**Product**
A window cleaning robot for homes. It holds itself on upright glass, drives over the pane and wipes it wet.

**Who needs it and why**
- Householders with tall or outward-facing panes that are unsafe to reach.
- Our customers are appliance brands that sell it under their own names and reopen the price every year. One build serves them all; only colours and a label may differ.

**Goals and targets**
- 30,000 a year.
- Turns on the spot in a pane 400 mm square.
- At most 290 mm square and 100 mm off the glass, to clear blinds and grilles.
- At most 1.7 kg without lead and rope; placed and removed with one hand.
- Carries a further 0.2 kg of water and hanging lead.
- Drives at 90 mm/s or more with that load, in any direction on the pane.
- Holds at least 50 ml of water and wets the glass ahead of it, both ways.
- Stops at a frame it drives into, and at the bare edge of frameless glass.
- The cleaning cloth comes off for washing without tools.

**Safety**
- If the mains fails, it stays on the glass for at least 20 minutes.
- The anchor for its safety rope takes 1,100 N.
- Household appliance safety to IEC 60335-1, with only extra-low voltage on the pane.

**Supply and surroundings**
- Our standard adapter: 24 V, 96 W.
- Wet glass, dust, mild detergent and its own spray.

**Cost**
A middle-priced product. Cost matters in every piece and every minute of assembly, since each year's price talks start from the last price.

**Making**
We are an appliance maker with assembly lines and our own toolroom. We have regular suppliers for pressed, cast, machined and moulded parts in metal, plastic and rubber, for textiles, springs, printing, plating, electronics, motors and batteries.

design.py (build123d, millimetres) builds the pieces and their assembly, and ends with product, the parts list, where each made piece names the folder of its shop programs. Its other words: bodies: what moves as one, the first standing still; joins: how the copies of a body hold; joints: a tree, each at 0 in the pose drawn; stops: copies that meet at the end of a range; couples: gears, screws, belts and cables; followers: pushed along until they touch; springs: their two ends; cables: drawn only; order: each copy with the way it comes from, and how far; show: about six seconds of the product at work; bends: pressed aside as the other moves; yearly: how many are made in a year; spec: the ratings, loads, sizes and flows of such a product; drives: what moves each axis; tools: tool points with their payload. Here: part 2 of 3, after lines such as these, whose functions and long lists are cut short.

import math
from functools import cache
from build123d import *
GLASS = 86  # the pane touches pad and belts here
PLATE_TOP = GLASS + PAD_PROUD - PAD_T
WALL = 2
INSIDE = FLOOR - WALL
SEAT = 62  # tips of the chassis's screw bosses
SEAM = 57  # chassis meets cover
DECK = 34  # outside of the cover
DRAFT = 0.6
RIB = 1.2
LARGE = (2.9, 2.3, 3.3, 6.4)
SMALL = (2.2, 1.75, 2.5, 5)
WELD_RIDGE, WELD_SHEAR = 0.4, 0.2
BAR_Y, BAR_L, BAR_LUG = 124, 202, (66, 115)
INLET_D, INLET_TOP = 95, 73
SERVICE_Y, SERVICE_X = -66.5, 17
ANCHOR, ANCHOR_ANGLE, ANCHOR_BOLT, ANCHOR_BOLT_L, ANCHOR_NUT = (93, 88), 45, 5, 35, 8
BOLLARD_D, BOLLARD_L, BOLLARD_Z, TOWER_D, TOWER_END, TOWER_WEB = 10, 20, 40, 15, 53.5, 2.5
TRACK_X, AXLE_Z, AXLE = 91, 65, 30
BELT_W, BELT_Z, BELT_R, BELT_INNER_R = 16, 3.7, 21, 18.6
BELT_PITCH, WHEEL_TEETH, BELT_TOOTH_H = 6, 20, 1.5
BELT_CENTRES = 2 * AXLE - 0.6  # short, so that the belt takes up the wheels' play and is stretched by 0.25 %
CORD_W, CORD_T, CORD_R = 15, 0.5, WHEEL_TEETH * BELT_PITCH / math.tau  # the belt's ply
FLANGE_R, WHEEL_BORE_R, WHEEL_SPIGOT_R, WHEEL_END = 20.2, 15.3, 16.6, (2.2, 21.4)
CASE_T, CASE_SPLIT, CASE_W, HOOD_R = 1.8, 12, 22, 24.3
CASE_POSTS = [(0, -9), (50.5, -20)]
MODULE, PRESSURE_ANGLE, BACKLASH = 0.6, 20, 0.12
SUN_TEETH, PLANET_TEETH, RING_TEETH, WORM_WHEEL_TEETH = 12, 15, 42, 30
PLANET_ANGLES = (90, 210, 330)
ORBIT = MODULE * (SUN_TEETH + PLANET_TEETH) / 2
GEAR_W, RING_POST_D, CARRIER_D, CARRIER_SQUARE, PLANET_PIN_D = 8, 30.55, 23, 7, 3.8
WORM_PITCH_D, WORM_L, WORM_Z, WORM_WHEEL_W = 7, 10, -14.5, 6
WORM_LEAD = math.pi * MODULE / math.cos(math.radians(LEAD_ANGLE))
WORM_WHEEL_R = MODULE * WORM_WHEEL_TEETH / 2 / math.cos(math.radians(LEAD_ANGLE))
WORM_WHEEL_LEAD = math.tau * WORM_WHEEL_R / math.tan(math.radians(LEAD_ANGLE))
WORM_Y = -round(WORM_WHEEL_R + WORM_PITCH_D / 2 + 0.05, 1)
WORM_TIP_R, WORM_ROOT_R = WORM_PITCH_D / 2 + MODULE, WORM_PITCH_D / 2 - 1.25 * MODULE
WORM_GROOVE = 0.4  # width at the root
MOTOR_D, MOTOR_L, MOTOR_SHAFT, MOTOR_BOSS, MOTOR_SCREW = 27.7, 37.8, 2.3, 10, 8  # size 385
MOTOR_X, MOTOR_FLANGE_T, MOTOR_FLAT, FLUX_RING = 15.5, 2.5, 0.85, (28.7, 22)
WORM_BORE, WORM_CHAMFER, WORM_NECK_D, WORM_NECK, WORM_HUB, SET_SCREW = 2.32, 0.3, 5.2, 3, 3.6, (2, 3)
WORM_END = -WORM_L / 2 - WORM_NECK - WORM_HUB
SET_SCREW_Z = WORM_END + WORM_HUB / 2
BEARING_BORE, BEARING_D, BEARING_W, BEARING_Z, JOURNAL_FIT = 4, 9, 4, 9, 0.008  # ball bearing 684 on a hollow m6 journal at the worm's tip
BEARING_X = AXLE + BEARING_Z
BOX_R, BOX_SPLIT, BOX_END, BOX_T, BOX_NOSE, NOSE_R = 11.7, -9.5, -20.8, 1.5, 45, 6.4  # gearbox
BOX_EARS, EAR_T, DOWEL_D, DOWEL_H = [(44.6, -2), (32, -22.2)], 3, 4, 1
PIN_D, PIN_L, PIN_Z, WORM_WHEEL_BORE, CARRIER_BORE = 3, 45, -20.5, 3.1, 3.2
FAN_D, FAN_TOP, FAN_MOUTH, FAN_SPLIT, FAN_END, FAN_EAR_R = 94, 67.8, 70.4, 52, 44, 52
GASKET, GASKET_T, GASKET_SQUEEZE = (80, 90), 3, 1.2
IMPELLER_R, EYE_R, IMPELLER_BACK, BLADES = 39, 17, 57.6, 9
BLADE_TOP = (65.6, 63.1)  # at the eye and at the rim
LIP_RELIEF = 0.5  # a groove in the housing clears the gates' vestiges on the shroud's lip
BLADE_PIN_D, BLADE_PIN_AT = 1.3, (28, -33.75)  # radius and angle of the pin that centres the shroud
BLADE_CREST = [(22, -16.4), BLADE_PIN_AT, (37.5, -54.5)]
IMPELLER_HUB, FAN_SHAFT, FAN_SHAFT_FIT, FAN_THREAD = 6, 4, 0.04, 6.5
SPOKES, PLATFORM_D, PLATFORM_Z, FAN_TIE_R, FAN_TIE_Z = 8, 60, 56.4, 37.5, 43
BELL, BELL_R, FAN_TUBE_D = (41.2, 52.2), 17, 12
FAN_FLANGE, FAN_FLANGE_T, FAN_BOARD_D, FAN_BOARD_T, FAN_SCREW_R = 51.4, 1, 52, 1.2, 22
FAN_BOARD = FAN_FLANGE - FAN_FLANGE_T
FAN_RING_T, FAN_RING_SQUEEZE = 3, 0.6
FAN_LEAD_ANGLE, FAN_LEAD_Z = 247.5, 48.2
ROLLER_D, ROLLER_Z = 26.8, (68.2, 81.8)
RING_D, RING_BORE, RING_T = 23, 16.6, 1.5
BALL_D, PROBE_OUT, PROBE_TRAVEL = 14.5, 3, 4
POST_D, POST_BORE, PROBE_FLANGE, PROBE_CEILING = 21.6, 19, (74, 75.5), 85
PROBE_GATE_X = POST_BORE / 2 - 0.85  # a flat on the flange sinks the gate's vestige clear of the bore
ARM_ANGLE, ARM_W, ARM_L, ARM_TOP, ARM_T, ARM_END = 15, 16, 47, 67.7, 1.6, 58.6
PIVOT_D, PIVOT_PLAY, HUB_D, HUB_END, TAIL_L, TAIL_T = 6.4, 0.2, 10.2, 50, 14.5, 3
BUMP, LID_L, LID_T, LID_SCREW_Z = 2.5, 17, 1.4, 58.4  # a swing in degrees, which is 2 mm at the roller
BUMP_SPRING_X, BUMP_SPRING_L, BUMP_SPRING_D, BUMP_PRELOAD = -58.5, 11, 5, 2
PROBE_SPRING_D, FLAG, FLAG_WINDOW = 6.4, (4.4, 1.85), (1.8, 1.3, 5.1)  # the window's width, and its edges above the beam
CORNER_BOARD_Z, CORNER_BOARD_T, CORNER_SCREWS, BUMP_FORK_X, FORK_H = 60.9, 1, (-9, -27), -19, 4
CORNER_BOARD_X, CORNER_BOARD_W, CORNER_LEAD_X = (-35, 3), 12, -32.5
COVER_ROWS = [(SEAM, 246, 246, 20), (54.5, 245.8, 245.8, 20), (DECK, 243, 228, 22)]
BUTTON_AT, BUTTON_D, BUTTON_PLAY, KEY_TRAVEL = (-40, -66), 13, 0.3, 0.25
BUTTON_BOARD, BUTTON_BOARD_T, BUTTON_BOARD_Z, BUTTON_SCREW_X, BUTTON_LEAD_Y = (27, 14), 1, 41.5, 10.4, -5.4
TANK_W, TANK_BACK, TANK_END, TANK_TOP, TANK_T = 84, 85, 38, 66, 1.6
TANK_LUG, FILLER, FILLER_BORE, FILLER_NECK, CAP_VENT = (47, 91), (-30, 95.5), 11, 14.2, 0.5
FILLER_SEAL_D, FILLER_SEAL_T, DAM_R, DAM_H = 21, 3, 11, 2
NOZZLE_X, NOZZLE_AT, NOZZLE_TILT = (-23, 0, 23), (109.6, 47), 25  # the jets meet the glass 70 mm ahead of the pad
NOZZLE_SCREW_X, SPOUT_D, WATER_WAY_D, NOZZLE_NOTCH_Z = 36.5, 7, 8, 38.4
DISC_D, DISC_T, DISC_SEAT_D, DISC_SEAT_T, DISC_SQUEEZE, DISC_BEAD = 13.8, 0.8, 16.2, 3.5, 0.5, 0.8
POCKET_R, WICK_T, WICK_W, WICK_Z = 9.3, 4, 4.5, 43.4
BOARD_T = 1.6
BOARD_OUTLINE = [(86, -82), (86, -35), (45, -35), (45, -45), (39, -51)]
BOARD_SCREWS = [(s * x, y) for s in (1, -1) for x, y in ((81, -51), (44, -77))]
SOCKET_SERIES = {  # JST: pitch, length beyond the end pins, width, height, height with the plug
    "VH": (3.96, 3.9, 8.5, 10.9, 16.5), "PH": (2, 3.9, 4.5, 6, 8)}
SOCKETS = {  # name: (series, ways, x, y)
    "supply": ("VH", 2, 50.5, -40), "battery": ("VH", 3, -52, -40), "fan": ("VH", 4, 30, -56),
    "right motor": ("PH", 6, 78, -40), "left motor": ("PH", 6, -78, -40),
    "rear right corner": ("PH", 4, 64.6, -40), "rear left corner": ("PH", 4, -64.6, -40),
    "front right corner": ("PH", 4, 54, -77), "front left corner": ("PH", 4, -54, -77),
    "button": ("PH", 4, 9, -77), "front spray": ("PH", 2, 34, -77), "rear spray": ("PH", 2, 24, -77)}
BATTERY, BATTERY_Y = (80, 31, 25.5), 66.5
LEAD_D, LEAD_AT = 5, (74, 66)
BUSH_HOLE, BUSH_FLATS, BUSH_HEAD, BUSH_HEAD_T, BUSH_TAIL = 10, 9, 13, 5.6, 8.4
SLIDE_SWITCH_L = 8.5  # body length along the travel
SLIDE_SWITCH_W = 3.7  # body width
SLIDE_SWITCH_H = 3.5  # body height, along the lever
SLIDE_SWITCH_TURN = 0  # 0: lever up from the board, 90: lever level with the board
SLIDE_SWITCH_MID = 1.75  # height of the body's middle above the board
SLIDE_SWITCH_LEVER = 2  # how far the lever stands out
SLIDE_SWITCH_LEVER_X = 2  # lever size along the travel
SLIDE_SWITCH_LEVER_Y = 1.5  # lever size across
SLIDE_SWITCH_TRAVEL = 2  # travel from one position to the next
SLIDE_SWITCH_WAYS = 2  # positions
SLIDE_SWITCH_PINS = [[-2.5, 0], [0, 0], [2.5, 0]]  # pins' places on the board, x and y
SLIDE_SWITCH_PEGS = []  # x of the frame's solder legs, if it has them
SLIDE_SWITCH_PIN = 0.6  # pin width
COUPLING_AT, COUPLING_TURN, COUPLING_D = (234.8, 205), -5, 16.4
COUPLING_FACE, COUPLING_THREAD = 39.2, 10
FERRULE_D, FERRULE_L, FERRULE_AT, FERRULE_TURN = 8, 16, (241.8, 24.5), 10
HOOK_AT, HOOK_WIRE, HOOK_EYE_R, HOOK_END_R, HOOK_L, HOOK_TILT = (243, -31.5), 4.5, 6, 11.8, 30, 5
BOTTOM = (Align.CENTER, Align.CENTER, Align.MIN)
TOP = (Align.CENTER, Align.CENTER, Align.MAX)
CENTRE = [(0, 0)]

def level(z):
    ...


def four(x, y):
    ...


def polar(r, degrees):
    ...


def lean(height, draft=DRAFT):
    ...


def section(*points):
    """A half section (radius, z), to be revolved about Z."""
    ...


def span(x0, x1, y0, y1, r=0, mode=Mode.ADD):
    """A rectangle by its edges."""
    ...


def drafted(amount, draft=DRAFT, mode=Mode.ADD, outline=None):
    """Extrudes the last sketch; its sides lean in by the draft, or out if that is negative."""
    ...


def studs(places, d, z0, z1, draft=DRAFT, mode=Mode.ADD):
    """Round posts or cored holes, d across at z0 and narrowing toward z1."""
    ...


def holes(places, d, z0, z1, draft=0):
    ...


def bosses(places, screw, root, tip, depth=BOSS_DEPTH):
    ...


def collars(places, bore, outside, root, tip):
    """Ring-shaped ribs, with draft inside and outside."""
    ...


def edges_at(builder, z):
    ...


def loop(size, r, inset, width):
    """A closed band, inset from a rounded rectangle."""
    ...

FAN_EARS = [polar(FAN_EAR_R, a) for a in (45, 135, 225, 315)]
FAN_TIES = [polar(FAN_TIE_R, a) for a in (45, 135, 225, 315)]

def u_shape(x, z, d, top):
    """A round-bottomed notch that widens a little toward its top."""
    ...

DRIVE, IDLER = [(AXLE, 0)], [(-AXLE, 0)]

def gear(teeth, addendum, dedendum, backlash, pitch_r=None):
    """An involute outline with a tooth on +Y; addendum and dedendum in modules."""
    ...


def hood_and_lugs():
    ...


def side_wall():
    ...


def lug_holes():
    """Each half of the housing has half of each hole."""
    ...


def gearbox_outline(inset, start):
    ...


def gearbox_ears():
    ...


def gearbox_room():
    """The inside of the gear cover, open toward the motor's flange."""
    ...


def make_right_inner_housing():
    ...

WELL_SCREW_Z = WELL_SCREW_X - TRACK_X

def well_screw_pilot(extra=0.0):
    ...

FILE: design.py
@cache
def make_right_outer_housing():
    outside = CASE_W + CASE_T
    with BuildPart() as housing:
        with BuildSketch(level(CASE_W)):
            add(side_wall())
        extrude(amount=CASE_T)
        with BuildSketch(level(CASE_W)):
            add(hood_and_lugs())
        drafted(CASE_SPLIT - CASE_W)
        lug_holes()
        studs(DRIVE, 5.8, outside, PIN_Z + PIN_L + 1.4)
        holes(DRIVE, PIN_D + 0.05, CASE_W, PIN_Z + PIN_L + 0.2)
        holes(DRIVE, PIN_D + 0.8, CASE_W, CASE_W + 0.5, 45)
        holes(IDLER + CASE_POSTS, LARGE[2], CASE_W, outside)
        collars(CASE_POSTS[:1], LARGE[3] + 0.1, LARGE[3] + 2.5, CASE_W, CASE_W - 2)  # pilot on the middle post
        with BuildSketch(level(outside)):  # boss for the screw in the track well
            span(-2.2, 2.2, INSIDE - AXLE_Z - 7.2, INSIDE - AXLE_Z + 0.03)
        drafted(WELL_SCREW_Z + 2.3 - outside)
        add(well_screw_pilot(), mode=Mode.SUBTRACT)
    return housing.part


def bearing_pocket():
    """The seat of the worm's bearing in the gear cover: it holds the outer ring both ways, and clears the inner one."""
    with BuildPart() as pocket:
        with BuildSketch(level(BOX_SPLIT)):
            span(BEARING_X - 0.1, BEARING_X + BEARING_W + 0.1, WORM_Y - NOSE_R, WORM_Y + NOSE_R)
        drafted(BOX_END - BOX_SPLIT)
        with BuildSketch(Plane.YZ.offset(BEARING_X)):
            u_shape(WORM_Y, WORM_Z, BEARING_D + 0.02, BOX_SPLIT)
        extrude(amount=2 * BEARING_W, both=True, mode=Mode.INTERSECT)
    with BuildPart() as relief:
        with BuildSketch(level(BOX_SPLIT)):
            span(BEARING_X - 2, BEARING_X + BEARING_W + 0.6, WORM_Y - NOSE_R, WORM_Y + NOSE_R)
        drafted(BOX_END - BOX_SPLIT)
        with BuildSketch(Plane.YZ.offset(BEARING_X)):
            u_shape(WORM_Y, WORM_Z, BEARING_D - 2.2, BOX_SPLIT)
        extrude(amount=2 * BEARING_W, both=True, mode=Mode.INTERSECT)
        add(pocket.part)
    return relief.part


@cache
def make_right_gear_cover():
    start = MOTOR_X + MOTOR_FLANGE_T + 0.15
    with BuildPart() as cover:
        with BuildSketch(level(BOX_SPLIT)):
            add(gearbox_outline(0, start))
        drafted(BOX_END - BOX_SPLIT)
        with BuildSketch(level(BOX_SPLIT)):
            gearbox_ears()
        drafted(-EAR_T)
        add(gearbox_room(), mode=Mode.SUBTRACT)
        with BuildSketch(level(BOX_END + BOX_T)):
            span(BEARING_X - 1.4, BOX_NOSE - 1, WORM_Y - NOSE_R + 0.3, WORM_Y + NOSE_R - 0.3)
        drafted(BOX_SPLIT - BOX_END - BOX_T)
        add(bearing_pocket(), mode=Mode.SUBTRACT)
        studs(DRIVE, 6.4, BOX_END + BOX_T, WORM_Z - WORM_WHEEL_W / 2 - 0.2)
        studs(DRIVE, 6, BOX_END, PIN_Z - 1.3)
        holes(DRIVE, PIN_D + 0.05, WORM_Z, PIN_Z - 0.1)
        holes(BOX_EARS, DOWEL_D + 0.04, BOX_SPLIT, BOX_SPLIT - DOWEL_H - 0.2)
        holes(BOX_EARS, DOWEL_D + 0.6, BOX_SPLIT, BOX_SPLIT - 0.3, 45)
        holes(BOX_EARS, SMALL[2], BOX_SPLIT, BOX_SPLIT - EAR_T)
    return cover.part


def other_hand(piece):
    with BuildPart() as left:
        add(piece)
        mirror(about=Plane.YZ, mode=Mode.REPLACE)
    return left.part


def make_left_inner_housing():
    return other_hand(make_right_inner_housing())


def make_left_outer_housing():
    return other_hand(make_right_outer_housing())


def make_left_gear_cover():
    return other_hand(make_right_gear_cover())


def belt_tooth(r, width, tip_width, height, mode=Mode.ADD):
    """A tooth that points from the radius r toward the axis."""
    Polygon((r + 0.3, width / 2 + 0.1), (r - height, tip_width / 2), (r - height, -tip_width / 2), (r + 0.3, -width / 2 - 0.1), align=None, mode=mode)


def make_belt_cord():  # the belt's tension member, at its pitch line
    with BuildPart() as ply:
        with BuildSketch():
            SlotCenterToCenter(BELT_CENTRES, 2 * CORD_R + CORD_T)
            SlotCenterToCenter(BELT_CENTRES, 2 * CORD_R - CORD_T, mode=Mode.SUBTRACT)
        extrude(amount=CORD_W)
    return ply.part


def make_belt():
    run = round(2 * AXLE / BELT_PITCH)
    places = [Location((BELT_CENTRES * (k / run - 0.5), 0), (0, 0, 90)) for k in range(run)]
    places += [Location((BELT_CENTRES / 2, 0), (0, 0, 90 - k * 360 / WHEEL_TEETH)) for k in range(WHEEL_TEETH // 2)]
    places += [Rot(0, 0, 180) * p for p in places]
    with BuildPart() as belt:
        with BuildSketch():
            SlotCenterToCenter(BELT_CENTRES, 2 * BELT_R)
            SlotCenterToCenter(BELT_CENTRES, 2 * BELT_INNER_R, mode=Mode.SUBTRACT)
            with Locations(*places):
                belt_tooth(BELT_INNER_R, 2.8, 1.7, BELT_TOOTH_H)
                with Locations((BELT_R, 0)):
                    Rectangle(1.5, 0.8, mode=Mode.SUBTRACT)  # tread grooves
        extrude(amount=BELT_W)
        add(make_belt_cord(), mode=Mode.SUBTRACT)
    return belt.part


WEB_Z = WHEEL_END[1] - 1.6


def wheel_rim():
    """Flange, web, toothed rim and the spigot for the wheel cover."""
    shoulder = BELT_Z - 0.2
    studs(CENTRE, 2 * FLANGE_R, WEB_Z + 0.1, WHEEL_END[1], 2)
    drafted(shoulder - WEB_Z - 0.1, outline=wheel_teeth())
    studs(CENTRE, 2 * WHEEL_SPIGOT_R, shoulder, WHEEL_END[0], 0)
    holes(CENTRE, 2 * WHEEL_BORE_R + 0.2, WHEEL_END[0], WEB_Z, DRAFT)


def wheel_teeth():
    with BuildSketch(level(WEB_Z + 0.1)) as outline:
        Circle(BELT_INNER_R)
        with PolarLocations(0, WHEEL_TEETH, 90):
            belt_tooth(BELT_INNER_R, 3.1, 1.9, BELT_TOOTH_H + 0.05, Mode.SUBTRACT)
    return outline.sketch


def make_drive_wheel():
    hub_end = CASE_T + GEAR_W + 3.6
    with BuildPart() as wheel:
        wheel_rim()
        with BuildSketch(level(WEB_Z)):  # hub and ribs
            RectangleRounded(CARRIER_SQUARE + 4.6, CARRIER_SQUARE + 4.6, 2.5)
            Rectangle(2 * WHEEL_BORE_R + 1, RIB)
            Rectangle(RIB, 2 * WHEEL_BORE_R + 1)
        drafted(hub_end - WEB_Z)
        with BuildSketch(level(hub_end)):
            RectangleRounded(CARRIER_SQUARE + 0.14, CARRIER_SQUARE + 0.14, 0.6)
        drafted(WHEEL_END[1] - hub_end, mode=Mode.SUBTRACT)
    return wheel.part


def make_idler_wheel():
    with BuildPart() as wheel:
        wheel_rim()
        with BuildSketch(level(WEB_Z)):  # hub and ribs
            Circle(6.6)
            with PolarLocations(0, 3):
                Rectangle(2 * WHEEL_BORE_R + 1, 1.4)
        drafted(WHEEL_END[0] + 2 - WEB_Z)
        studs(CENTRE, 12.6, WHEEL_END[0] + 2, WHEEL_END[0])
        holes(CENTRE, 9.55, WHEEL_END[0], WHEEL_END[1], DRAFT)
    return wheel.part


def make_wheel_cover():  # the belt's inner flange
    with BuildPart() as cover:
        studs(CENTRE, 2 * FLANGE_R, BELT_Z - 0.2, WHEEL_END[0], 2)
        holes(CENTRE, 2 * (WHEEL_SPIGOT_R - WELD_SHEAR), BELT_Z, WHEEL_END[0])  # shear joint
        holes(CENTRE, 2 * WHEEL_SPIGOT_R + 0.1, BELT_Z, BELT_Z - 0.6)  # its lead-in
    return cover.part


def make_planet():
    with BuildPart() as planet:
        extrude(gear(PLANET_TEETH, 0.9, 1.25, BACKLASH), GEAR_W - 0.4)
        holes(CENTRE, PLANET_PIN_D + 0.2, 0, GEAR_W)
    return planet.part


def make_planet_carrier(finished=True):
    disc = CASE_T + GEAR_W + 0.2
    with BuildPart() as carrier:
        studs(CENTRE, CARRIER_D, disc, disc + 2.6)
        studs([polar(ORBIT, a) for a in PLANET_ANGLES], PLANET_PIN_D, disc, CASE_T + 0.3, 0)
        with BuildSketch(level(disc + 2.6)):
            RectangleRounded(CARRIER_SQUARE, CARRIER_SQUARE, 0.8)
        drafted(CASE_W - 0.3 - disc - 2.6)
        if finished:
            holes(CENTRE, CARRIER_BORE, disc, CASE_W)
        else:
            holes(CENTRE, PIN_D - 0.1, disc, CASE_W, DRAFT)
    return carrier.part


WORM_WHEEL_Z = (WORM_Z - WORM_WHEEL_W / 2, WORM_Z + WORM_WHEEL_W / 2)


def make_worm_wheel(finished=True):  # with the sun gear
    (low, high), twist, shoulder = WORM_WHEEL_Z, 360 * WORM_WHEEL_W / WORM_WHEEL_LEAD, CASE_T - 0.3
    with BuildPart() as wheel:
        if finished:
            with BuildSketch(level(low), mode=Mode.PRIVATE) as teeth:
                add(gear(WORM_WHEEL_TEETH, 1, 1.25, BACKLASH, WORM_WHEEL_R), rotation=-twist / 2)
            add(Solid.extrude_linear_with_rotation(teeth.sketch.face(), (0, 0, low), (0, 0, WORM_WHEEL_W), twist))
        else:
            studs(CENTRE, 2 * (WORM_WHEEL_R + MODULE) + 0.06, high, low)
        for face, floor in ((low, low + 1.6), (high, high - 1.6)):
            revolve(section((4.3, face), (6.5, face), (6.4, floor), (4.4, floor)), Axis.Z, mode=Mode.SUBTRACT)
        revolve(section((0, high - 1.6), (4.55, high - 1.6), (4.38, shoulder), (0, shoulder)), Axis.Z)
        with BuildSketch(level(shoulder)):
            add(gear(SUN_TEETH, 1, 1.25, BACKLASH))
        extrude(amount=CASE_T + GEAR_W - shoulder)
        if finished:
            holes(CENTRE, WORM_WHEEL_BORE, low, CASE_T + GEAR_W)
        else:
            holes(CENTRE, PIN_D - 0.1, CASE_T + GEAR_W, high, DRAFT)
            holes(CENTRE, PIN_D - 0.4, low, high, DRAFT)
    return wheel.part


def make_worm():  # one start, right-handed
    turns = math.ceil(WORM_L / 2 / WORM_LEAD) + 1
    out = WORM_TIP_R + 0.2
    mouth = WORM_GROOVE / 2 + lean(out - WORM_ROOT_R, PRESSURE_ANGLE)
    with BuildPart() as turn:
        with BuildLine():
            Helix(WORM_LEAD, WORM_LEAD, WORM_PITCH_D / 2)
        sweep(section((WORM_ROOT_R, -WORM_GROOVE / 2), (out, -mouth), (out, mouth), (WORM_ROOT_R, WORM_GROOVE / 2)), is_frenet=True)
    with BuildPart() as worm:
        Cylinder(WORM_TIP_R, WORM_L, rotation=(0, 0, 45))
        for k in range(-turns, turns):
            with Locations((0, 0, k * WORM_LEAD)):
                add(turn.part, mode=Mode.SUBTRACT)
        studs(CENTRE, WORM_NECK_D, WORM_END, -WORM_L / 2, 0)
        studs(CENTRE, 2 * WORM_TIP_R, WORM_END, WORM_END + WORM_HUB, 0)
        studs(CENTRE, WORM_NECK_D, WORM_L / 2, BEARING_Z, 0)
        studs(CENTRE, BEARING_BORE + JOURNAL_FIT, BEARING_Z, BEARING_Z + BEARING_W - WORM_CHAMFER, 0)
        studs(CENTRE, BEARING_BORE + JOURNAL_FIT, BEARING_Z + BEARING_W - WORM_CHAMFER, BEARING_Z + BEARING_W, 45)
        holes(CENTRE, WORM_BORE, WORM_END, BEARING_Z + BEARING_W)
        holes(CENTRE, WORM_BORE + 2 * WORM_CHAMFER, WORM_END, WORM_END + WORM_CHAMFER + 0.1, 45)
        with BuildSketch(Plane.YZ):
            with Locations((0, SET_SCREW_Z)):
                Circle(SET_SCREW[0] / 2)
        extrude(amount=2 * WORM_TIP_R, mode=Mode.SUBTRACT)
    return worm.part


def make_bearing_inner_ring():
    with BuildPart() as ring:
        Cylinder(2.8, BEARING_W, align=BOTTOM)
        holes(CENTRE, BEARING_BORE, 0, BEARING_W)
        chamfer(ring.edges().filter_by(GeomType.CIRCLE).group_by(SortBy.RADIUS)[0], 0.15)
    return ring.part


def make_bearing_outer_ring():  # with its balls and shields
    with BuildPart() as ring:
        Cylinder(BEARING_D / 2, BEARING_W, align=BOTTOM)
        holes(CENTRE, 5.66, 0, BEARING_W)
        for z in (0, BEARING_W - 0.3):
            holes(CENTRE, 7.6, z, z + 0.3)
    return ring.part


MOTOR_TAIL = -MOTOR_L - 2.5


def make_track_motor():
    with BuildPart() as motor:
        Cylinder(MOTOR_D / 2, MOTOR_L - 5.5, align=TOP)
        fillet(edges_at(motor, 0), 0.9)
        Cylinder(MOTOR_D / 2 - 0.5, MOTOR_L, align=TOP)
        studs(CENTRE, FLUX_RING[0], -5, -5 - FLUX_RING[1], 0)
        studs(CENTRE, MOTOR_BOSS, MOTOR_TAIL, 2, 0)
        holes(CENTRE, MOTOR_SHAFT + 0.04, MOTOR_TAIL, 2)
        holes([(MOTOR_SCREW, 0), (-MOTOR_SCREW, 0)], 2.5, 0, -6)
    return motor.part


def make_encoder_board():  # Hall sensors and six-way socket
    with BuildPart() as board:
        studs(CENTRE, MOTOR_D - 1, MOTOR_TAIL, MOTOR_TAIL - 1.6, 0)
        holes(CENTRE, 4, MOTOR_TAIL, MOTOR_TAIL - 1.6)
        with BuildSketch(level(MOTOR_TAIL - 1.6)):
            span(-12, -7.8, -5.5, 5.5)
            with PolarLocations(9, 2, -45, 180):
                Rectangle(1.5, 4)
        extrude(amount=-4)
    return board.part


def make_track_motor_shaft():
    with BuildPart() as shaft:
        studs(CENTRE, MOTOR_SHAFT, MOTOR_TAIL - 2.6, 20, 0)
        chamfer(edges_at(shaft, 20), 0.2)
        with BuildSketch(level(20)):
            span(MOTOR_FLAT, MOTOR_SHAFT, -MOTOR_SHAFT, MOTOR_SHAFT)
        extrude(amount=-17, mode=Mode.SUBTRACT)
    return shaft.part


def make_encoder_magnet():
    with BuildPart() as magnet:
        studs(CENTRE, 14, MOTOR_TAIL - 2.6, MOTOR_TAIL - 5.6, 0)
    return magnet.part


def make_gear_pin():
    with BuildPart() as pin:
        Cylinder(PIN_D / 2, PIN_L, align=BOTTOM)
        chamfer(pin.edges().filter_by(GeomType.CIRCLE), 0.3)
    return pin.part


# ======== Fan

def fan_ears():
    with PolarLocations(0, 4, 45):
        span(FAN_D / 2 - 1, FAN_EAR_R, -4.5, 4.5)
    with Locations(*FAN_EARS):
        Circle(4.5)


def make_fan_housing():
    r, under, throat = FAN_D / 2, FAN_TOP - WALL, FAN_MOUTH - WALL
    bead = INLET_TOP - WALL - GASKET_T + GASKET_SQUEEZE
    with BuildPart() as housing:
        revolve(section((r, FAN_SPLIT), (r - 0.2, FAN_TOP), (43.5, FAN_TOP), (43.4, bead), (41.6, bead), (41.5, FAN_TOP), (IMPELLER_R, FAN_TOP), (EYE_R + 7, FAN_MOUTH),
                        (EYE_R - 0.5, FAN_MOUTH), (EYE_R - 2, FAN_MOUTH - 1.5), (EYE_R - 2.1, throat - 2), (EYE_R - 0.6, throat - 2),
                        (EYE_R - 0.5, throat + LIP_RELIEF), (EYE_R + 1.5, throat + LIP_RELIEF), (EYE_R + 1.55, throat),
                        (EYE_R + 7, throat), (IMPELLER_R, under), (r - WALL - 0.2, under), (r - WALL, FAN_SPLIT)), Axis.Z)
        with BuildSketch(level(FAN_SPLIT)):
            fan_ears()
        drafted(WALL)
        holes(FAN_EARS, LARGE[2], FAN_SPLIT, FAN_SPLIT + WALL)
    return housing.part


FAN_SCREWS = [polar(FAN_SCREW_R, a) for a in (45, 135, 225, 315)]


def make_fan_carrier():
    r, bore, under = PLATFORM_D / 2, FAN_TUBE_D / 2 + 0.1, PLATFORM_Z - WALL
    with BuildPart() as carrier:
        collars(CENTRE, FAN_D - 2 * WALL - 0.6, FAN_D, FAN_SPLIT, FAN_END)
        collars(CENTRE, FAN_D - 2 * WALL - 3, FAN_D - 2 * WALL - 0.6, FAN_SPLIT, FAN_SPLIT + 1.2)  # pilot in the housing
        collars(CENTRE, FAN_D - 2 * WALL - 3, FAN_D - 1, FAN_SPLIT, FAN_SPLIT - 1.2)
        revolve(section((bore, PLATFORM_Z), (r - 0.1, PLATFORM_Z), (r, FAN_SPLIT), (r - WALL, FAN_SPLIT), (r - WALL - 0.1, under), (bore + 0.4, under),
                        (bore, under + 0.4)), Axis.Z)  # platform, with the pilot bore for the motor's bearing tube
        for reach, end in ((FAN_D / 2 - 1, FAN_END + 2), (FAN_D / 2 - WALL - 1, PLATFORM_Z)):
            with BuildSketch(level(FAN_SPLIT)):
                with PolarLocations(0, SPOKES):
                    span(r - 1.5, reach, -0.9, 0.9)
            drafted(end - FAN_SPLIT)
        with BuildSketch(level(FAN_SPLIT)):
            fan_ears()
        drafted(-WALL)
        holes(FAN_EARS, LARGE[2], FAN_SPLIT, FAN_SPLIT - WALL)
        bosses(FAN_SCREWS, SMALL, under, FAN_FLANGE, PLATFORM_Z - FAN_FLANGE)
        bosses(FAN_TIES, LARGE, FAN_SPLIT, FAN_TIE_Z, 7.4)
        with BuildSketch(level(FAN_END)):  # way for the motor's lead
            with PolarLocations(0, 1, FAN_LEAD_ANGLE):
                span(r + 5, FAN_D / 2 + 1, -2.2, 2.2)
        drafted(FAN_LEAD_Z + 2.2 - FAN_END, mode=Mode.SUBTRACT)
    return carrier.part


BLADE_PINS = [polar(BLADE_PIN_AT[0], BLADE_PIN_AT[1] + 360 * k / BLADES) for k in range(BLADES)]
SHROUD_T = 1.2


def make_impeller(finished=True):
    face, (eye, rim), hub = IMPELLER_BACK + 1.5, BLADE_TOP, IMPELLER_BACK + IMPELLER_HUB
    with BuildPart() as blades:
        with BuildSketch(level(face)):
            with BuildLine():  # curved backward
                ThreePointArc(polar(EYE_R + 0.5, 0), polar(28, -36), polar(IMPELLER_R - 0.5, -58))
                Line(polar(IMPELLER_R - 0.5, -58), polar(IMPELLER_R - 0.5, -55))
                ThreePointArc(polar(IMPELLER_R - 0.5, -55), polar(28, -31.5), polar(EYE_R + 0.5, 7))
                Line(polar(EYE_R + 0.5, 7), polar(EYE_R + 0.5, 0))
            make_face()
        drafted(eye - face)
        revolve(section((EYE_R, eye), (IMPELLER_R, rim), (IMPELLER_R, eye + 1), (EYE_R, eye + 1)), Axis.Z, mode=Mode.SUBTRACT)
        with BuildLine():  # energy director
            crest = ThreePointArc(*[(*polar(r, a), eye + (rim - eye) * (r - EYE_R) / (IMPELLER_R - EYE_R)) for r, a in BLADE_CREST])
        with BuildSketch(Plane(crest @ 0, (crest % 0).cross(Vector(0, 0, -1)), crest % 0)):
            Polygon((-0.4, -0.25), (0.4, -0.25), (0.05, WELD_RIDGE), (-0.05, WELD_RIDGE), align=None)
        sweep(path=crest)
    with BuildPart() as impeller:
        revolve(section((0, IMPELLER_BACK), (IMPELLER_R, IMPELLER_BACK), (IMPELLER_R - 0.05, face), (6.5, face), (4.3, face + 1.5), (4.2, hub), (0, hub)), Axis.Z)
        with PolarLocations(0, BLADES):
            add(blades.part)
        studs(BLADE_PINS, BLADE_PIN_D, rim, (eye + rim) / 2 + SHROUD_T, 0)
        if finished:
            holes(CENTRE, FAN_SHAFT, IMPELLER_BACK, hub)
            holes(CENTRE, FAN_SHAFT + 0.6, IMPELLER_BACK, IMPELLER_BACK + 0.4, 45)
        else:
            holes(CENTRE, FAN_SHAFT - 0.6, hub, face, DRAFT)
    return impeller.part


def make_impeller_shroud():  # the bead at its rim is stock for balancing
    (eye, rim), collar = BLADE_TOP, FAN_MOUTH - WALL - 0.5
    with BuildPart() as shroud:
        revolve(section((EYE_R, eye), (IMPELLER_R, rim), (IMPELLER_R - 0.05, rim + 2), (IMPELLER_R - 1.5, rim + 2), (IMPELLER_R - 2, rim + SHROUD_T + 0.2),
                        (EYE_R + 1.4, eye + SHROUD_T - 0.1), (EYE_R + 1.35, collar), (EYE_R - 0.05, collar)), Axis.Z)
        holes(BLADE_PINS, BLADE_PIN_D + 0.04, rim, collar)
    return shroud.part


def make_fan_ring():
    r, low, lip = FAN_D / 2, FAN_END - FAN_RING_T, FAN_END + 2
    with BuildPart() as ring:
        revolve(section((r - 3.2, low), (r + 1.4, low), (r + 2, low + 0.6), (r + 2, lip), (r - 0.5, lip), (r - 0.5, FAN_END), (r - 3.2, FAN_END)), Axis.Z)
    return ring.part


def make_fan_gasket():
    with BuildPart() as gasket:
        with BuildSketch():
            Circle(GASKET[1] / 2)
            Circle(GASKET[0] / 2, mode=Mode.SUBTRACT)
        extrude(amount=GASKET_T)
    return gasket.part


def make_fan_motor_stator():  # bearing tube with two ball bearings, the dished steel flange that it is staked in, and the wound stack
    low, high = BELL
    with BuildPart() as stator:
        studs(CENTRE, FAN_TUBE_D, low + 2, PLATFORM_Z, 0)
        revolve(section((0, high + 1), (BELL_R + 0.6, high + 1), (BELL_R + 0.6, FAN_BOARD), (FAN_BOARD_D / 2, FAN_BOARD), (FAN_BOARD_D / 2, FAN_FLANGE),
                        (BELL_R + 0.6 + FAN_FLANGE_T, FAN_FLANGE), (BELL_R + 0.6 + FAN_FLANGE_T, high + 1 + FAN_FLANGE_T), (0, high + 1 + FAN_FLANGE_T)), Axis.Z)
        holes(FAN_SCREWS, SMALL[2], FAN_BOARD, FAN_FLANGE)
        studs(CENTRE, 20, low + 3, high - 1, 0)
        with BuildSketch(level(low + 3)):
            with PolarLocations(11.5, 9):
                RectangleRounded(5, 5.6, 1)
        extrude(amount=high - low - 4)
        holes(CENTRE, 5.04, low, PLATFORM_Z)
    return stator.part


def make_fan_motor_board():  # the motor's own driver, with its four-way socket
    face = FAN_BOARD - FAN_BOARD_T
    with BuildPart() as board:
        studs(CENTRE, FAN_BOARD_D, FAN_BOARD, face, 0)
        holes(CENTRE, 2 * BELL_R + 2, FAN_BOARD, face)
        holes(FAN_SCREWS, SMALL[2], FAN_BOARD, face)
        with BuildSketch(level(face)):
            with PolarLocations(0, 1, FAN_LEAD_ANGLE):
                span(BELL_R + 1.5, FAN_BOARD_D / 2 - 2, -5, 5)
        extrude(amount=-5)
    return board.part

def make_fan_motor_rotor():  # its shaft has a knurled seat for the impeller, and a thread
    (low, high), seat, r = BELL, IMPELLER_BACK + IMPELLER_HUB, FAN_SHAFT / 2
    with BuildPart() as rotor:
        revolve(section((0, low), (BELL_R - 1, low), (BELL_R, low + 1), (BELL_R, high), (14.6, high), (14.6, low + 1.5), (2.5, low + 1.5), (2.5, IMPELLER_BACK),
                        (r + FAN_SHAFT_FIT / 2, IMPELLER_BACK), (r + FAN_SHAFT_FIT / 2, seat - 1.2), (r, seat - 1),
                        (r, seat + FAN_THREAD - 0.4), (r - 0.4, seat + FAN_THREAD), (0, seat + FAN_THREAD)), Axis.Z)
    return rotor.part


# ======== Corner unit

RING_UNDER = PLATE_TOP - RING_T
CORNER_BOARD_TOP = CORNER_BOARD_Z + CORNER_BOARD_T
BEAM_Z = CORNER_BOARD_TOP + FORK_H / 2
CORNER_BOSSES = [(x, 0) for x in CORNER_SCREWS]
FORKS = [Location(), Location((BUMP_FORK_X, 0), 90)]  # edge and bump
HUB = [(-ARM_L, 0)]


def arm_outline(inset):
    with BuildSketch() as outline:
        Circle(ROLLER_D / 2 - inset)
        span(-ARM_L + PIVOT_D / 2 + 0.3 + inset, 0, -ARM_W / 2 + inset, ARM_W / 2 - inset)
    return outline.sketch


def make_corner_body():
    under, floor = ARM_TOP - ARM_T, PROBE_FLANGE[0] - PROBE_TRAVEL
    with BuildPart() as body:
        with BuildSketch(level(ARM_TOP)):
            add(arm_outline(0))
            span(-ARM_L - TAIL_L, -ARM_L + HUB_D / 2, -TAIL_T / 2 - 0.03, TAIL_T / 2 + 0.03)  # the spring presses on this tail
        drafted(ARM_END - ARM_TOP)
        studs(HUB, HUB_D, ARM_TOP, HUB_END)
        with BuildSketch(level(ARM_END)):
            add(arm_outline(ARM_T))
        drafted(under - ARM_END, mode=Mode.SUBTRACT)
        holes(HUB, PIVOT_D + PIVOT_PLAY, ARM_TOP, HUB_END, DRAFT)
        holes(HUB, PIVOT_D + PIVOT_PLAY + 0.8, ARM_TOP, ARM_TOP - 0.5, 45)

        # Hollow post for roller and probe
        studs(CENTRE, POST_D + 0.3, ARM_TOP, RING_UNDER, 1)
        studs(CENTRE, ROLLER_D - 3, ARM_TOP, ROLLER_Z[0] - 0.1)
        holes(CENTRE, POST_BORE + 0.1, RING_UNDER, floor, 1)
        holes(CENTRE, 17, floor, ARM_TOP, 1)
        collars(CENTRE, PROBE_SPRING_D + 0.4, PROBE_SPRING_D + 2.6, ARM_TOP, ARM_TOP + 1.5)

        # Slots for the probe's flag, which it keys, and for the chassis's vane; board bosses
        with BuildSketch(level(ARM_TOP)):
            Rectangle(*FLAG)
            with Locations((BUMP_FORK_X, 0)):
                Rectangle(3, 5.2)
        extrude(amount=-ARM_T, mode=Mode.SUBTRACT)
        for place, depth in zip(CORNER_BOSSES, (5.1, ARM_TOP - CORNER_BOARD_TOP)):
            bosses([place], SMALL, under, CORNER_BOARD_TOP, depth)
    return body.part


def make_corner_lid():  # it lies 0.2 above the cover's rim, which takes the probe's push
    with BuildPart() as lid:
        with BuildSketch(level(ARM_END)):
            add(arm_outline(0.1))
            span(-ARM_L, -LID_L, -ARM_W, ARM_W, mode=Mode.SUBTRACT)
        drafted(-LID_T, 5)
        with BuildSketch(level(ARM_END)):  # spigot in the barrel, and the boss that clamps the board
            Circle(ROLLER_D / 2 - ARM_T - 0.15)
            Circle(ROLLER_D / 2 - ARM_T - 1.25, mode=Mode.SUBTRACT)
            span(-ROLLER_D, -6, -ROLLER_D, ROLLER_D, mode=Mode.SUBTRACT)
            with Locations(CORNER_BOSSES[0]):
                Circle(SMALL[3] / 2 + 0.5)
        drafted(CORNER_BOARD_Z - ARM_END)
        holes(CORNER_BOSSES[:1], 4.5, ARM_END - LID_T, LID_SCREW_Z, DRAFT)
        holes(CORNER_BOSSES[:1], SMALL[2], LID_SCREW_Z, CORNER_BOARD_Z)
    return lid.part


def make_corner_roller():
    r, (low, high), bore = ROLLER_D / 2, ROLLER_Z, POST_D / 2 + 0.25
    with BuildPart() as roller:
        revolve(section((bore + 0.13, low), (r - 0.5, low), (r, low + 0.5), (r - 0.14, high), (RING_D / 2 + 0.3, high), (RING_D / 2 + 0.25, RING_UNDER - 0.3),
                        (bore, RING_UNDER - 0.3)), Axis.Z)
        fillet(edges_at(roller, high).sort_by(SortBy.RADIUS)[-1], 0.9)
    return roller.part


def make_corner_ring():
    r, bore, skirt, seam = RING_D / 2, RING_BORE / 2, POST_BORE / 2, (POST_D + POST_BORE) / 4
    ridge = [(seam + WELD_RIDGE, RING_UNDER), (seam, RING_UNDER - WELD_RIDGE), (seam - WELD_RIDGE, RING_UNDER)]
    with BuildPart() as ring:
        revolve(section((bore + 0.05, PLATE_TOP), (r - 0.3, PLATE_TOP), (r - 0.02, PLATE_TOP - 0.3), (r, RING_UNDER), *ridge, (skirt, RING_UNDER),
                        (skirt - 0.1, PROBE_FLANGE[1]), (bore, PROBE_FLANGE[1])), Axis.Z)
    return ring.part


def flag_window(reach):
    """The window in the probe's flag, so far along the beam each way."""
    width, low, high = FLAG_WINDOW
    with BuildPart() as window:
        with BuildSketch(Plane.XZ):
            span(-width / 2, width / 2, BEAM_Z + low, BEAM_Z + high)
        extrude(amount=reach, both=True)
    return window.part


def make_edge_probe():
    top, (low, high) = GLASS + PROBE_OUT, PROBE_FLANGE
    centre = top - BALL_D / 2
    with BuildPart() as probe:
        with Locations((0, 0, centre)):
            Sphere(BALL_D / 2, arc_size1=0, align=BOTTOM)
        revolve(section((0, centre), (BALL_D / 2, centre), (BALL_D / 2 + 0.02, centre - 0.4), (RING_BORE / 2 - 0.35, centre - 1.1), (RING_BORE / 2 - 0.25, high),
                        (POST_BORE / 2 - 0.3, high), (POST_BORE / 2 - 0.25, low), (0, low)), Axis.Z)
        revolve(section((0, PROBE_CEILING), (4, PROBE_CEILING), (5.6, centre + 0.5), (6.2, centre - 2), (6.3, low), (0, low)), Axis.Z, mode=Mode.SUBTRACT)
        split(bisect_by=Plane.YZ.offset(PROBE_GATE_X), keep=Keep.BOTTOM)
        with BuildSketch(level(PROBE_CEILING)):  # the flag shuts the beam off, and its window lets it by only on glass
            Rectangle(*FLAG)
        drafted(BEAM_Z - 1 - PROBE_CEILING)
        add(flag_window(FLAG[1]), mode=Mode.SUBTRACT)
    return probe.part


def spring(outer, wire, length):
    with BuildPart() as coil:
        Cylinder(outer / 2, length, align=BOTTOM)
        Cylinder(outer / 2 - wire, length, align=BOTTOM, mode=Mode.SUBTRACT)
    return coil.part


PROBE_WIRE, BUMP_WIRE = 0.4, 0.7


def make_probe_spring():
    return spring(PROBE_SPRING_D, PROBE_WIRE, PROBE_CEILING - ARM_TOP)


def make_bumper_spring():
    return spring(BUMP_SPRING_D, BUMP_WIRE, BUMP_SPRING_L)


def make_corner_board():
    with BuildPart() as board:
        with BuildSketch():
            span(*CORNER_BOARD_X, -CORNER_BOARD_W / 2, CORNER_BOARD_W / 2, 1)
            span(-FLAG[0] / 2 - 0.3, 2 * CORNER_BOARD_X[1], -1.2, 1.2, 0.6, Mode.SUBTRACT)  # the flag passes here
        extrude(amount=CORNER_BOARD_T)
        holes(CORNER_BOSSES, 2.4, 0, CORNER_BOARD_T)
    return board.part


def make_light_fork():  # lying, with its beam above the origin
    with BuildPart() as fork:
        with BuildSketch():
            span(-4, 1, -3, 3)
            span(-2.5, 1, -1.5, 1.5, mode=Mode.SUBTRACT)
        extrude(amount=FORK_H)
    return fork.part


# ======== Spray system, drawn for the rear edge

FACING_OUT = Location((0, 0, 0), (-90, 0, 0))  # a piece's Z along the product's Y, and its Y away from the glass
NOZZLE = Location((0, *NOZZLE_AT), (NOZZLE_TILT - 90, 0, 0))  # on the middle disc's face, with Z along the jet
NOZZLES = [(x, 0) for x in NOZZLE_X]
NOZZLE_SCREWS = [(NOZZLE_SCREW_X, 0), (-NOZZLE_SCREW_X, 0), *four(NOZZLE_X[-1] / 2, 6)]
LID_FACE = DISC_SQUEEZE - DISC_SEAT_T - DISC_T
LID_BACK = LID_FACE - TANK_T
TANK_RIM = Plane(FACING_OUT.inverse() * NOZZLE * Pos(0, 0, LID_BACK))


def across_nozzle(z, along):
    """The nozzle's Y at which the height z meets a plane so far along the jet."""
    tilt = math.radians(NOZZLE_TILT)
    return (NOZZLE_AT[1] + along * math.sin(tilt) - z) / math.cos(tilt)


def tank_outline(inset):
    span(-TANK_W / 2 + inset, TANK_W / 2 - inset, inset - TANK_TOP, -TANK_END - inset, 2.2 - inset)


def tank_room():
    with BuildPart() as room:
        with BuildSketch(level(NOZZLE_AT[0])):
            tank_outline(TANK_T)
        drafted(TANK_BACK + TANK_T - NOZZLE_AT[0])
    return room.part


def tank_cores():
    """The filler's bore and the holes of the lugs."""
    with BuildPart() as upright:
        holes_z = ((four(*TANK_LUG)[:2], LARGE[2], SEAT + 0.2, 0), ([FILLER], FILLER_BORE, TANK_END + TANK_T + 0.4, DRAFT))
        for places, d, end, draft in holes_z:
            studs(places, d, DECK, end, draft)
    with BuildPart() as cores:
        with Locations(FACING_OUT.inverse()):
            add(upright.part)
    return cores.part


def make_tank():
    """A tub that is open toward the nozzles; Z points out of the robot."""
    with BuildPart() as neck:
        studs([FILLER], FILLER_NECK, TANK_END + TANK_T / 2, DECK)
    with BuildPart() as tank:
        with BuildSketch(level(NOZZLE_AT[0])):
            tank_outline(0)
        drafted(TANK_BACK - NOZZLE_AT[0])
        with BuildSketch(level(NOZZLE_AT[0])):  # lugs
            slope = lean(NOZZLE_AT[0] - TANK_LUG[1])
            span(-TANK_LUG[0] - 4.5, TANK_LUG[0] + 4.5, -SEAT - slope, WALL - SEAT + slope)
        drafted(TANK_LUG[1] - 4.5 - NOZZLE_AT[0])
        split(bisect_by=TANK_RIM, keep=Keep.BOTTOM)
        with Locations(FACING_OUT.inverse()):
            add(neck.part)
        add(tank_room(), mode=Mode.SUBTRACT)
        with BuildSketch(level(TANK_BACK + TANK_T)):  # ribs that hold the wick's spine
            with Locations(*[(s * NOZZLE_X[-1] / 2, -z) for s in (1, -1) for z in (WICK_Z - RIB / 2, WICK_Z + WICK_T + RIB / 2)]):
                Rectangle(8, RIB)
        drafted(WICK_W, 1)
        add(tank_cores(), mode=Mode.SUBTRACT)
    return tank.part


def make_tank_lid():  # it carries the pockets of the three discs
    top, (inside_top, inside_end) = across_nozzle(TANK_TOP, LID_BACK), (across_nozzle(z, LID_BACK) for z in (TANK_TOP - TANK_T, TANK_END + TANK_T))
    with BuildPart() as lid:
        with BuildSketch(level(LID_BACK)):
            span(-TANK_W / 2, TANK_W / 2, top, POCKET_R + 0.1, 2)
        drafted(TANK_T)
        with BuildSketch(level(LID_BACK)):  # tongue that locates it for welding
            half = TANK_W / 2 - TANK_T - 0.2
            span(-half, half, inside_top + 0.3, inside_end - 0.8, 0.8)
            span(-half + RIB, half - RIB, inside_top + 0.3 + RIB, POCKET_R, mode=Mode.SUBTRACT)
        drafted(-1.2, 2)
        with BuildSketch(level(LID_BACK)):  # energy director, along the middle of the tank's rim
            half, (upper, lower) = (TANK_W - TANK_T) / 2, (across_nozzle(z, LID_BACK) for z in (TANK_TOP - TANK_T / 2, TANK_END + TANK_T / 2))
            with Locations((0, (upper + lower) / 2)):
                loop((2 * half, lower - upper), 1.4, -WELD_RIDGE, 2 * WELD_RIDGE)
        drafted(-WELD_RIDGE, 40)
        collars(NOZZLES, DISC_SEAT_D + 0.1, 2 * POCKET_R, LID_FACE, DISC_BEAD)
        with BuildSketch(level(DISC_BEAD)):  # ways for the discs' leads
            with Locations(*[(x, -DISC_SEAT_D / 2) for x in NOZZLE_X]):
                Rectangle(3, 4)
        drafted(-2.6, mode=Mode.SUBTRACT)
        bosses(NOZZLE_SCREWS, SMALL, LID_FACE, DISC_BEAD, 5.1)
        holes(NOZZLES, WATER_WAY_D, LID_BACK, LID_FACE)
    return lid.part


def make_wick():  # a comb: its spine lies along the tank's back from end to end and its teeth reach the discs, so water meets it at any heading on the pane
    back = TANK_BACK + TANK_T
    tip = (NOZZLE * Pos(0, 0, -DISC_T)).position.Y + 0.1
    with BuildPart() as wick:
        with BuildSketch() as comb:
            span(-TANK_W / 2 + TANK_T + 0.3, TANK_W / 2 - TANK_T - 0.3, back, back + WICK_W)
            for x in NOZZLE_X:
                span(x - WICK_W / 2, x + WICK_W / 2, back, tip)
            fillet(comb.vertices(), 0.5)
        extrude(amount=WICK_T)
    return wick.part


def make_filler_seal():  # the deck squeezes it by a third, so that spilt water stays outside
    with BuildPart() as seal:
        with BuildSketch():
            Circle(FILLER_SEAL_D / 2)
            Circle(FILLER_NECK / 2, mode=Mode.SUBTRACT)
        extrude(amount=FILLER_SEAL_T)
    return seal.part


def make_tank_cap(pierced=True):
    r, neck = FILLER_BORE / 2, TANK_END + TANK_T - DECK + 0.1
    with BuildPart() as cap:
        with BuildSketch():
            Circle(9)
            with Locations((0, 9)):
                SlotOverall(10, 8, rotation=90)  # finger tab
        extrude(amount=-1.8)
        fillet(edges_at(cap, -1.8), 0.6)
        revolve(section((3.8, 0), (r + 0.3, 0), (r + 0.3, neck), (r + 0.7, neck), (r + 0.7, neck + 0.4), (r - 0.3, neck + 1.8), (4, neck + 1.8)), Axis.Z)
        if pierced:  # lets air in as the water goes
            holes(CENTRE, CAP_VENT, -1.8, 0)
    return cap.part


def make_disc_seat():  # 30 Shore A, squeezed by 14 %
    r, bore = DISC_SEAT_D / 2, WATER_WAY_D / 2 + 0.5
    with BuildPart() as seat:
        revolve(section((bore, 0), (r, 0), (r, DISC_SEAT_T + 0.4), (DISC_D / 2, DISC_SEAT_T + 0.4), (DISC_D / 2, DISC_SEAT_T), (bore, DISC_SEAT_T)), Axis.Z)
    return seat.part


def make_atomiser_disc():
    with BuildPart() as disc:
        revolve(section((0, 0), (DISC_D / 2, 0), (DISC_D / 2, DISC_T), (SPOUT_D / 2, DISC_T), (SPOUT_D / 2, 0.2), (0, 0.2)), Axis.Z)
    return disc.part


def make_nozzle_plate():
    """It clamps the discs, and with its two cheeks shuts the nozzles' bay off from the inside."""
    face, clear = DISC_BEAD + WALL, 0.3
    top, (knee, _, length, _) = across_nozzle(INSIDE - clear, face), COVER_ROWS[1]
    wall, rim = BAR_Y - 2 * WALL - 0.4, length / 2 - 0.4
    edge = [(NOZZLE.inverse() * Pos(0, y, z)).position for y, z in ((rim, knee), (rim, SEAM - clear), (wall, SEAM - clear), (wall, INSIDE - clear))]
    with BuildPart() as plate:
        with BuildSketch(level(face)):
            for s in (1, -1):
                span(s * (TANK_W / 2 - ARM_T), s * (TANK_W / 2 - 0.05), top - 1, POCKET_R + 1)
        drafted(20)
        with BuildSketch(Plane.YZ):  # the cheeks follow the cover's slope and the chassis's wall and floor
            Polygon((top + 0.05, face), (POCKET_R - 0.05, face), *[(p.Y, p.Z) for p in edge], align=None)
        extrude(amount=TANK_W, both=True, mode=Mode.INTERSECT)
        with BuildSketch(level(DISC_BEAD)):
            span(-TANK_W / 2, TANK_W / 2, top, POCKET_R)
        drafted(WALL)
        studs(NOZZLES, DISC_D - 1, DISC_BEAD, 0)
        holes(NOZZLES, SPOUT_D + 2 * lean(face, 40), face, 0, 40)
        holes(NOZZLE_SCREWS, SMALL[2], DISC_BEAD, face)
    return plate.part


# ======== Electrics

def make_main_board():
    with BuildPart() as board:
        with BuildSketch():
            Polygon(*BOARD_OUTLINE, *[(-x, y) for x, y in BOARD_OUTLINE[::-1]], align=None)
        extrude(amount=BOARD_T)
        holes(BOARD_SCREWS, 3.2, 0, BOARD_T)
        holes([(0, SERVICE_Y + along) for along, _ in SLIDE_SWITCH_PINS], 0.9, 0, BOARD_T)
        holes([((k - (ways - 1) / 2) * SOCKET_SERIES[series][0] - x, y) for series, ways, x, y in SOCKETS.values() if series == "VH" for k in range(ways)], 1.7, 0, BOARD_T)
    return board.part


def make_button_board():
    with BuildPart() as board:
        with BuildSketch():
            RectangleRounded(*BUTTON_BOARD, 1)
        extrude(amount=BUTTON_BOARD_T)
        holes([(BUTTON_SCREW_X, 0), (-BUTTON_SCREW_X, 0)], 2.4, 0, BUTTON_BOARD_T)
    return board.part


def make_connector(series, ways):
    """A keyed wire-to-board socket with its plug in it."""
    pitch, ends, width, high, mated = SOCKET_SERIES[series]
    length = pitch * (ways - 1) + ends
    with BuildPart() as connector:
        Box(length, width, high, align=BOTTOM)
        Box(length - 1.4, width - 1.2, mated, align=BOTTOM)
        with Locations((0, 0, mated)):
            Box(length - 0.2, width - 0.6, 0.8, align=TOP)
        with Locations((0, width / 2, 2)):
            Box(pitch * (ways - 1), 1, high - 1.5, align=BOTTOM, mode=Mode.SUBTRACT)  # key
    return connector.part


def make_slide_switch_body():
    run = SLIDE_SWITCH_TRAVEL * (SLIDE_SWITCH_WAYS - 1)
    with BuildPart() as body:
        with Locations(Location((0, 0, SLIDE_SWITCH_MID), (SLIDE_SWITCH_TURN, 0, 0))):
            Box(SLIDE_SWITCH_L - 0.4, SLIDE_SWITCH_W - 0.4, SLIDE_SWITCH_H)  # base
            with Locations((0, 0, 0.4)):
                Box(SLIDE_SWITCH_L, SLIDE_SWITCH_W, SLIDE_SWITCH_H - 0.8)  # steel frame folded round it
            with Locations((0, 0, SLIDE_SWITCH_H / 2)):
                Box(SLIDE_SWITCH_LEVER_X + run + 0.2, SLIDE_SWITCH_LEVER_Y + 0.2, 2, mode=Mode.SUBTRACT)
        with Locations(*[(x, y, -1.2) for x, y in SLIDE_SWITCH_PINS]):
            Box(SLIDE_SWITCH_PIN, 0.4, 4)
        for x in SLIDE_SWITCH_PEGS:
            with Locations((x, 0, -1)):
                Box(0.3, 1.1, 4)
    return body.part


def make_slide_switch_lever():
    with BuildPart() as lever:  # drawn at the -x end of its travel
        with Locations(Location((-SLIDE_SWITCH_TRAVEL * (SLIDE_SWITCH_WAYS - 1) / 2, 0, SLIDE_SWITCH_MID), (SLIDE_SWITCH_TURN, 0, 0))):
            with Locations((0, 0, SLIDE_SWITCH_H / 2 - 0.95)):
                Box(SLIDE_SWITCH_LEVER_X, SLIDE_SWITCH_LEVER_Y, SLIDE_SWITCH_LEVER + 0.95, align=(Align.CENTER, Align.CENTER, Align.MIN))
    return lever.part


def make_key_switch_body():
    with BuildPart() as body:
        Box(5.2, 5.2, 1, align=BOTTOM)
        holes(CENTRE, 2.1, 0.45, 1)
    return body.part


def make_key_switch_stem():
    with BuildPart() as stem:
        studs(CENTRE, 2, 0.45 + KEY_TRAVEL, 1.5, 0)
    return stem.part


def make_battery():
    with BuildPart() as battery:
        Box(*BATTERY, align=BOTTOM)
        fillet(battery.edges(), 2)
    return battery.part


def make_lead_bush():  # two hinged halves that kink the lead and snap into the deck; its head stands on z = 0
    with BuildPart() as bush:
        Cylinder(BUSH_HOLE / 2 - 0.1, WALL + 0.1, align=TOP)
        with Locations((0, 0, -BUSH_TAIL)):
            Cone(BUSH_HOLE / 2 - 0.9, BUSH_HOLE / 2 + 0.5, BUSH_TAIL - WALL - 0.1, align=BOTTOM)
        Box(2 * BUSH_HOLE, BUSH_FLATS - 0.2, 2 * BUSH_TAIL, mode=Mode.INTERSECT)
        with BuildSketch():
            Circle(BUSH_HEAD / 2)
            Rectangle(BUSH_HEAD, BUSH_FLATS + 2.4, mode=Mode.INTERSECT)
        extrude(amount=BUSH_HEAD_T)
        fillet(edges_at(bush, BUSH_HEAD_T), 0.8)
        holes(CENTRE, LEAD_D, -BUSH_TAIL, BUSH_HEAD_T)
        Box(2 * BUSH_HOLE, 0.3, BUSH_TAIL, align=TOP, mode=Mode.SUBTRACT)
    return bush.part


# ======== Coupling, ferrule and snap hook

def boot_slots(positions, d):
    """Slots of a flexible cable boot, crossed from one to the next."""
    for k, z in enumerate(positions):
        with Locations(Location((0, 0, z), (0, 0, 90 * k))):
            with GridLocations(d / 2 + 3, 1, 2, 1):
                Box(d / 2, d, 1.1, mode=Mode.SUBTRACT)


def make_coupling_socket():
    r = COUPLING_D / 2
    with BuildPart() as socket:
        revolve(section((0, 0), (4.8, 0), (5.6, 10.6), (r, 18), (r - 0.4, 38.4), (6, 38.4), (6, COUPLING_FACE), (0, COUPLING_FACE)), Axis.Z)
        for z in (20, 21.8, 23.6, 25.4):
            revolve(section((r - 0.6, z), (r + 1, z), (r + 1, z + 0.7), (r - 0.6, z + 0.7)), Axis.Z, mode=Mode.SUBTRACT)
        boot_slots((2.4, 5.2, 8), 12)
        studs(CENTRE, LEAD_D + 1, 0, 10, 0)
        holes(CENTRE, COUPLING_THREAD, COUPLING_FACE - 7, COUPLING_FACE)
    return socket.part


def make_coupling_plug():
    with BuildPart() as plug:
        revolve(section((0, COUPLING_FACE), (7.6, COUPLING_FACE), (7.4, 45), (5.6, 45), (5.6, 46), (6.9, 46), (5.3, 64.8), (4.5, 65.6), (0, 65.6)), Axis.Z)
        boot_slots((48.5, 51.4, 54.3, 57.2, 60.1, 63), 14)
        studs(CENTRE, LEAD_D + 1, 46, 65, 0)
        studs(CENTRE, COUPLING_THREAD, COUPLING_FACE - 6, COUPLING_FACE, 0)
    return plug.part


def make_ferrule():
    with BuildPart() as ferrule:
        Cylinder(FERRULE_D / 2, FERRULE_L)
        Cylinder(FERRULE_D / 2 - 0.9, FERRULE_L, mode=Mode.SUBTRACT)
        fillet(ferrule.edges().filter_by(GeomType.CIRCLE).group_by(SortBy.RADIUS)[-1], 0.4)
    return ferrule.part


HOOK_NECK, HOOK_SHOULDER = (5, HOOK_L - 7), polar(HOOK_END_R, 17)


def make_snap_hook():
    (nx, ny), (sx, sy) = HOOK_NECK, HOOK_SHOULDER
    with BuildPart() as hook:
        with BuildLine() as path:
            end = ThreePointArc((-sx, sy), (0, -HOOK_END_R), (sx, sy))
            back = Line((sx, sy), (nx + 0.3, ny - 0.1))
            Spline(back @ 1, (HOOK_EYE_R, HOOK_L + 1), (0, HOOK_L + HOOK_EYE_R + 1), (-HOOK_EYE_R, HOOK_L + 1), (-nx - 0.3, ny - 0.1),
                   tangents=(back % 1, ((back % 1).X, -(back % 1).Y)))
        with BuildSketch(Plane(end @ 0, z_dir=end % 0)):
            Circle(HOOK_WIRE / 2)
        sweep(path=path.line)
    return hook.part


def make_snap_hook_gate():
    (nx, ny), (sx, sy) = HOOK_NECK, HOOK_SHOULDER
    start, end = Vector(-nx - 0.3, ny - 0.1), Vector(-sx, sy)
    way = (end - start).normalized()
    with BuildPart() as gate:
        with BuildSketch(Plane(start + way * 0.05, z_dir=way)):
            Circle(HOOK_WIRE / 2)
        extrude(amount=(end - start).length - 0.4)
        with Locations(start + way * 2.6):
            Cylinder(2.4, HOOK_WIRE)
            Cylinder(1.1, HOOK_WIRE + 1)  # rivet
    return gate.part


# ======== Screws, nuts and bollard

def tapping_screw(d, length, flange=0):
    """A cross-recessed pan head screw for plastics."""
    head, high = 0.95 * d, 0.83 * d
    washer = [(flange / 2, 0), (flange / 2, 0.8), (head, 0.8)] if flange else [(head, 0)]
    with BuildPart() as screw:
        revolve(section((0, -length), (0.1 * d, -length), (d / 2, 0.8 * d - length), (d / 2, 0), *washer, (head, 0.58 * high), (0.65 * head, high), (0, high)), Axis.Z)
        with BuildSketch(level(high)):
            Rectangle(d, 0.25 * d)
            Rectangle(0.25 * d, d)
        extrude(amount=-0.55 * high, mode=Mode.SUBTRACT)
    return screw.part


def make_motor_screw():
    with BuildPart() as screw:
        revolve(section((0, -5), (0.95, -5), (1.25, -4.7), (1.25, 0), (2.5, 0), (2.5, 0.94), (1.45, 2.1), (0, 2.1)), Axis.Z)
        with BuildSketch(level(2.1)):
            Rectangle(2.5, 0.6)
            Rectangle(0.6, 2.5)
        extrude(amount=-1.2, mode=Mode.SUBTRACT)
    return screw.part


def make_set_screw():
    r, length = SET_SCREW[0] / 2, SET_SCREW[1]
    with BuildPart() as screw:
        revolve(section((0, -length), (0.75 * r, -length), (r, 0.25 * r - length), (r, 0), (0, 0)), Axis.Z)
        with BuildSketch():
            RegularPolygon(0.45, 6, major_radius=False)
        extrude(amount=-1.2, mode=Mode.SUBTRACT)
    return screw.part


def lock_nut(d, flats, hexagon, high):
    with BuildPart() as nut:
        with BuildSketch():
            RegularPolygon(flats / 2, 6, major_radius=False)
            Circle(d / 2, mode=Mode.SUBTRACT)
        extrude(amount=hexagon)
        revolve(section((d / 2, hexagon), (0.47 * flats, hexagon), (0.4 * flats, high), (d / 2, high)), Axis.Z)  # collar with the nylon insert
    return nut.part


def make_impeller_nut():
    return lock_nut(FAN_SHAFT, 7, 3.2, 5)


def make_anchor_nut():
    return lock_nut(ANCHOR_BOLT, ANCHOR_NUT, 4.7, 6.2)


def make_anchor_bolt():
    r = ANCHOR_BOLT / 2
    with BuildPart() as bolt:
        revolve(section((0, -ANCHOR_BOLT_L), (r - 0.6, -ANCHOR_BOLT_L), (r, 0.6 - ANCHOR_BOLT_L), (r, 0), (4.75, 0), (4.75, 0.4), (4.3, 1.1), (1.9, 2.75), (0, 2.75)), Axis.Z)
        with BuildSketch(level(2.75)):
            RegularPolygon(1.5, 6, major_radius=False)
        extrude(amount=-1.7, mode=Mode.SUBTRACT)
    return bolt.part


def make_bollard():
    with BuildPart() as bollard:
        Cylinder(BOLLARD_D / 2, BOLLARD_L, align=BOTTOM)
        holes(CENTRE, ANCHOR_BOLT + 0.3, 0, BOLLARD_L)
        chamfer(bollard.edges().filter_by(GeomType.CIRCLE).group_by(SortBy.RADIUS)[-1], 0.3)
    return bollard.part


# ======== Where the copies stand

HANDS = {"right": 1, "left": -1}
CORNER_NAMES = ["rear right", "rear left", "front left", "front right"]
UP, DOWN = (0, 0, 1), (0, 0, -1)
FLIPPED = Rot(0, 180, 0)
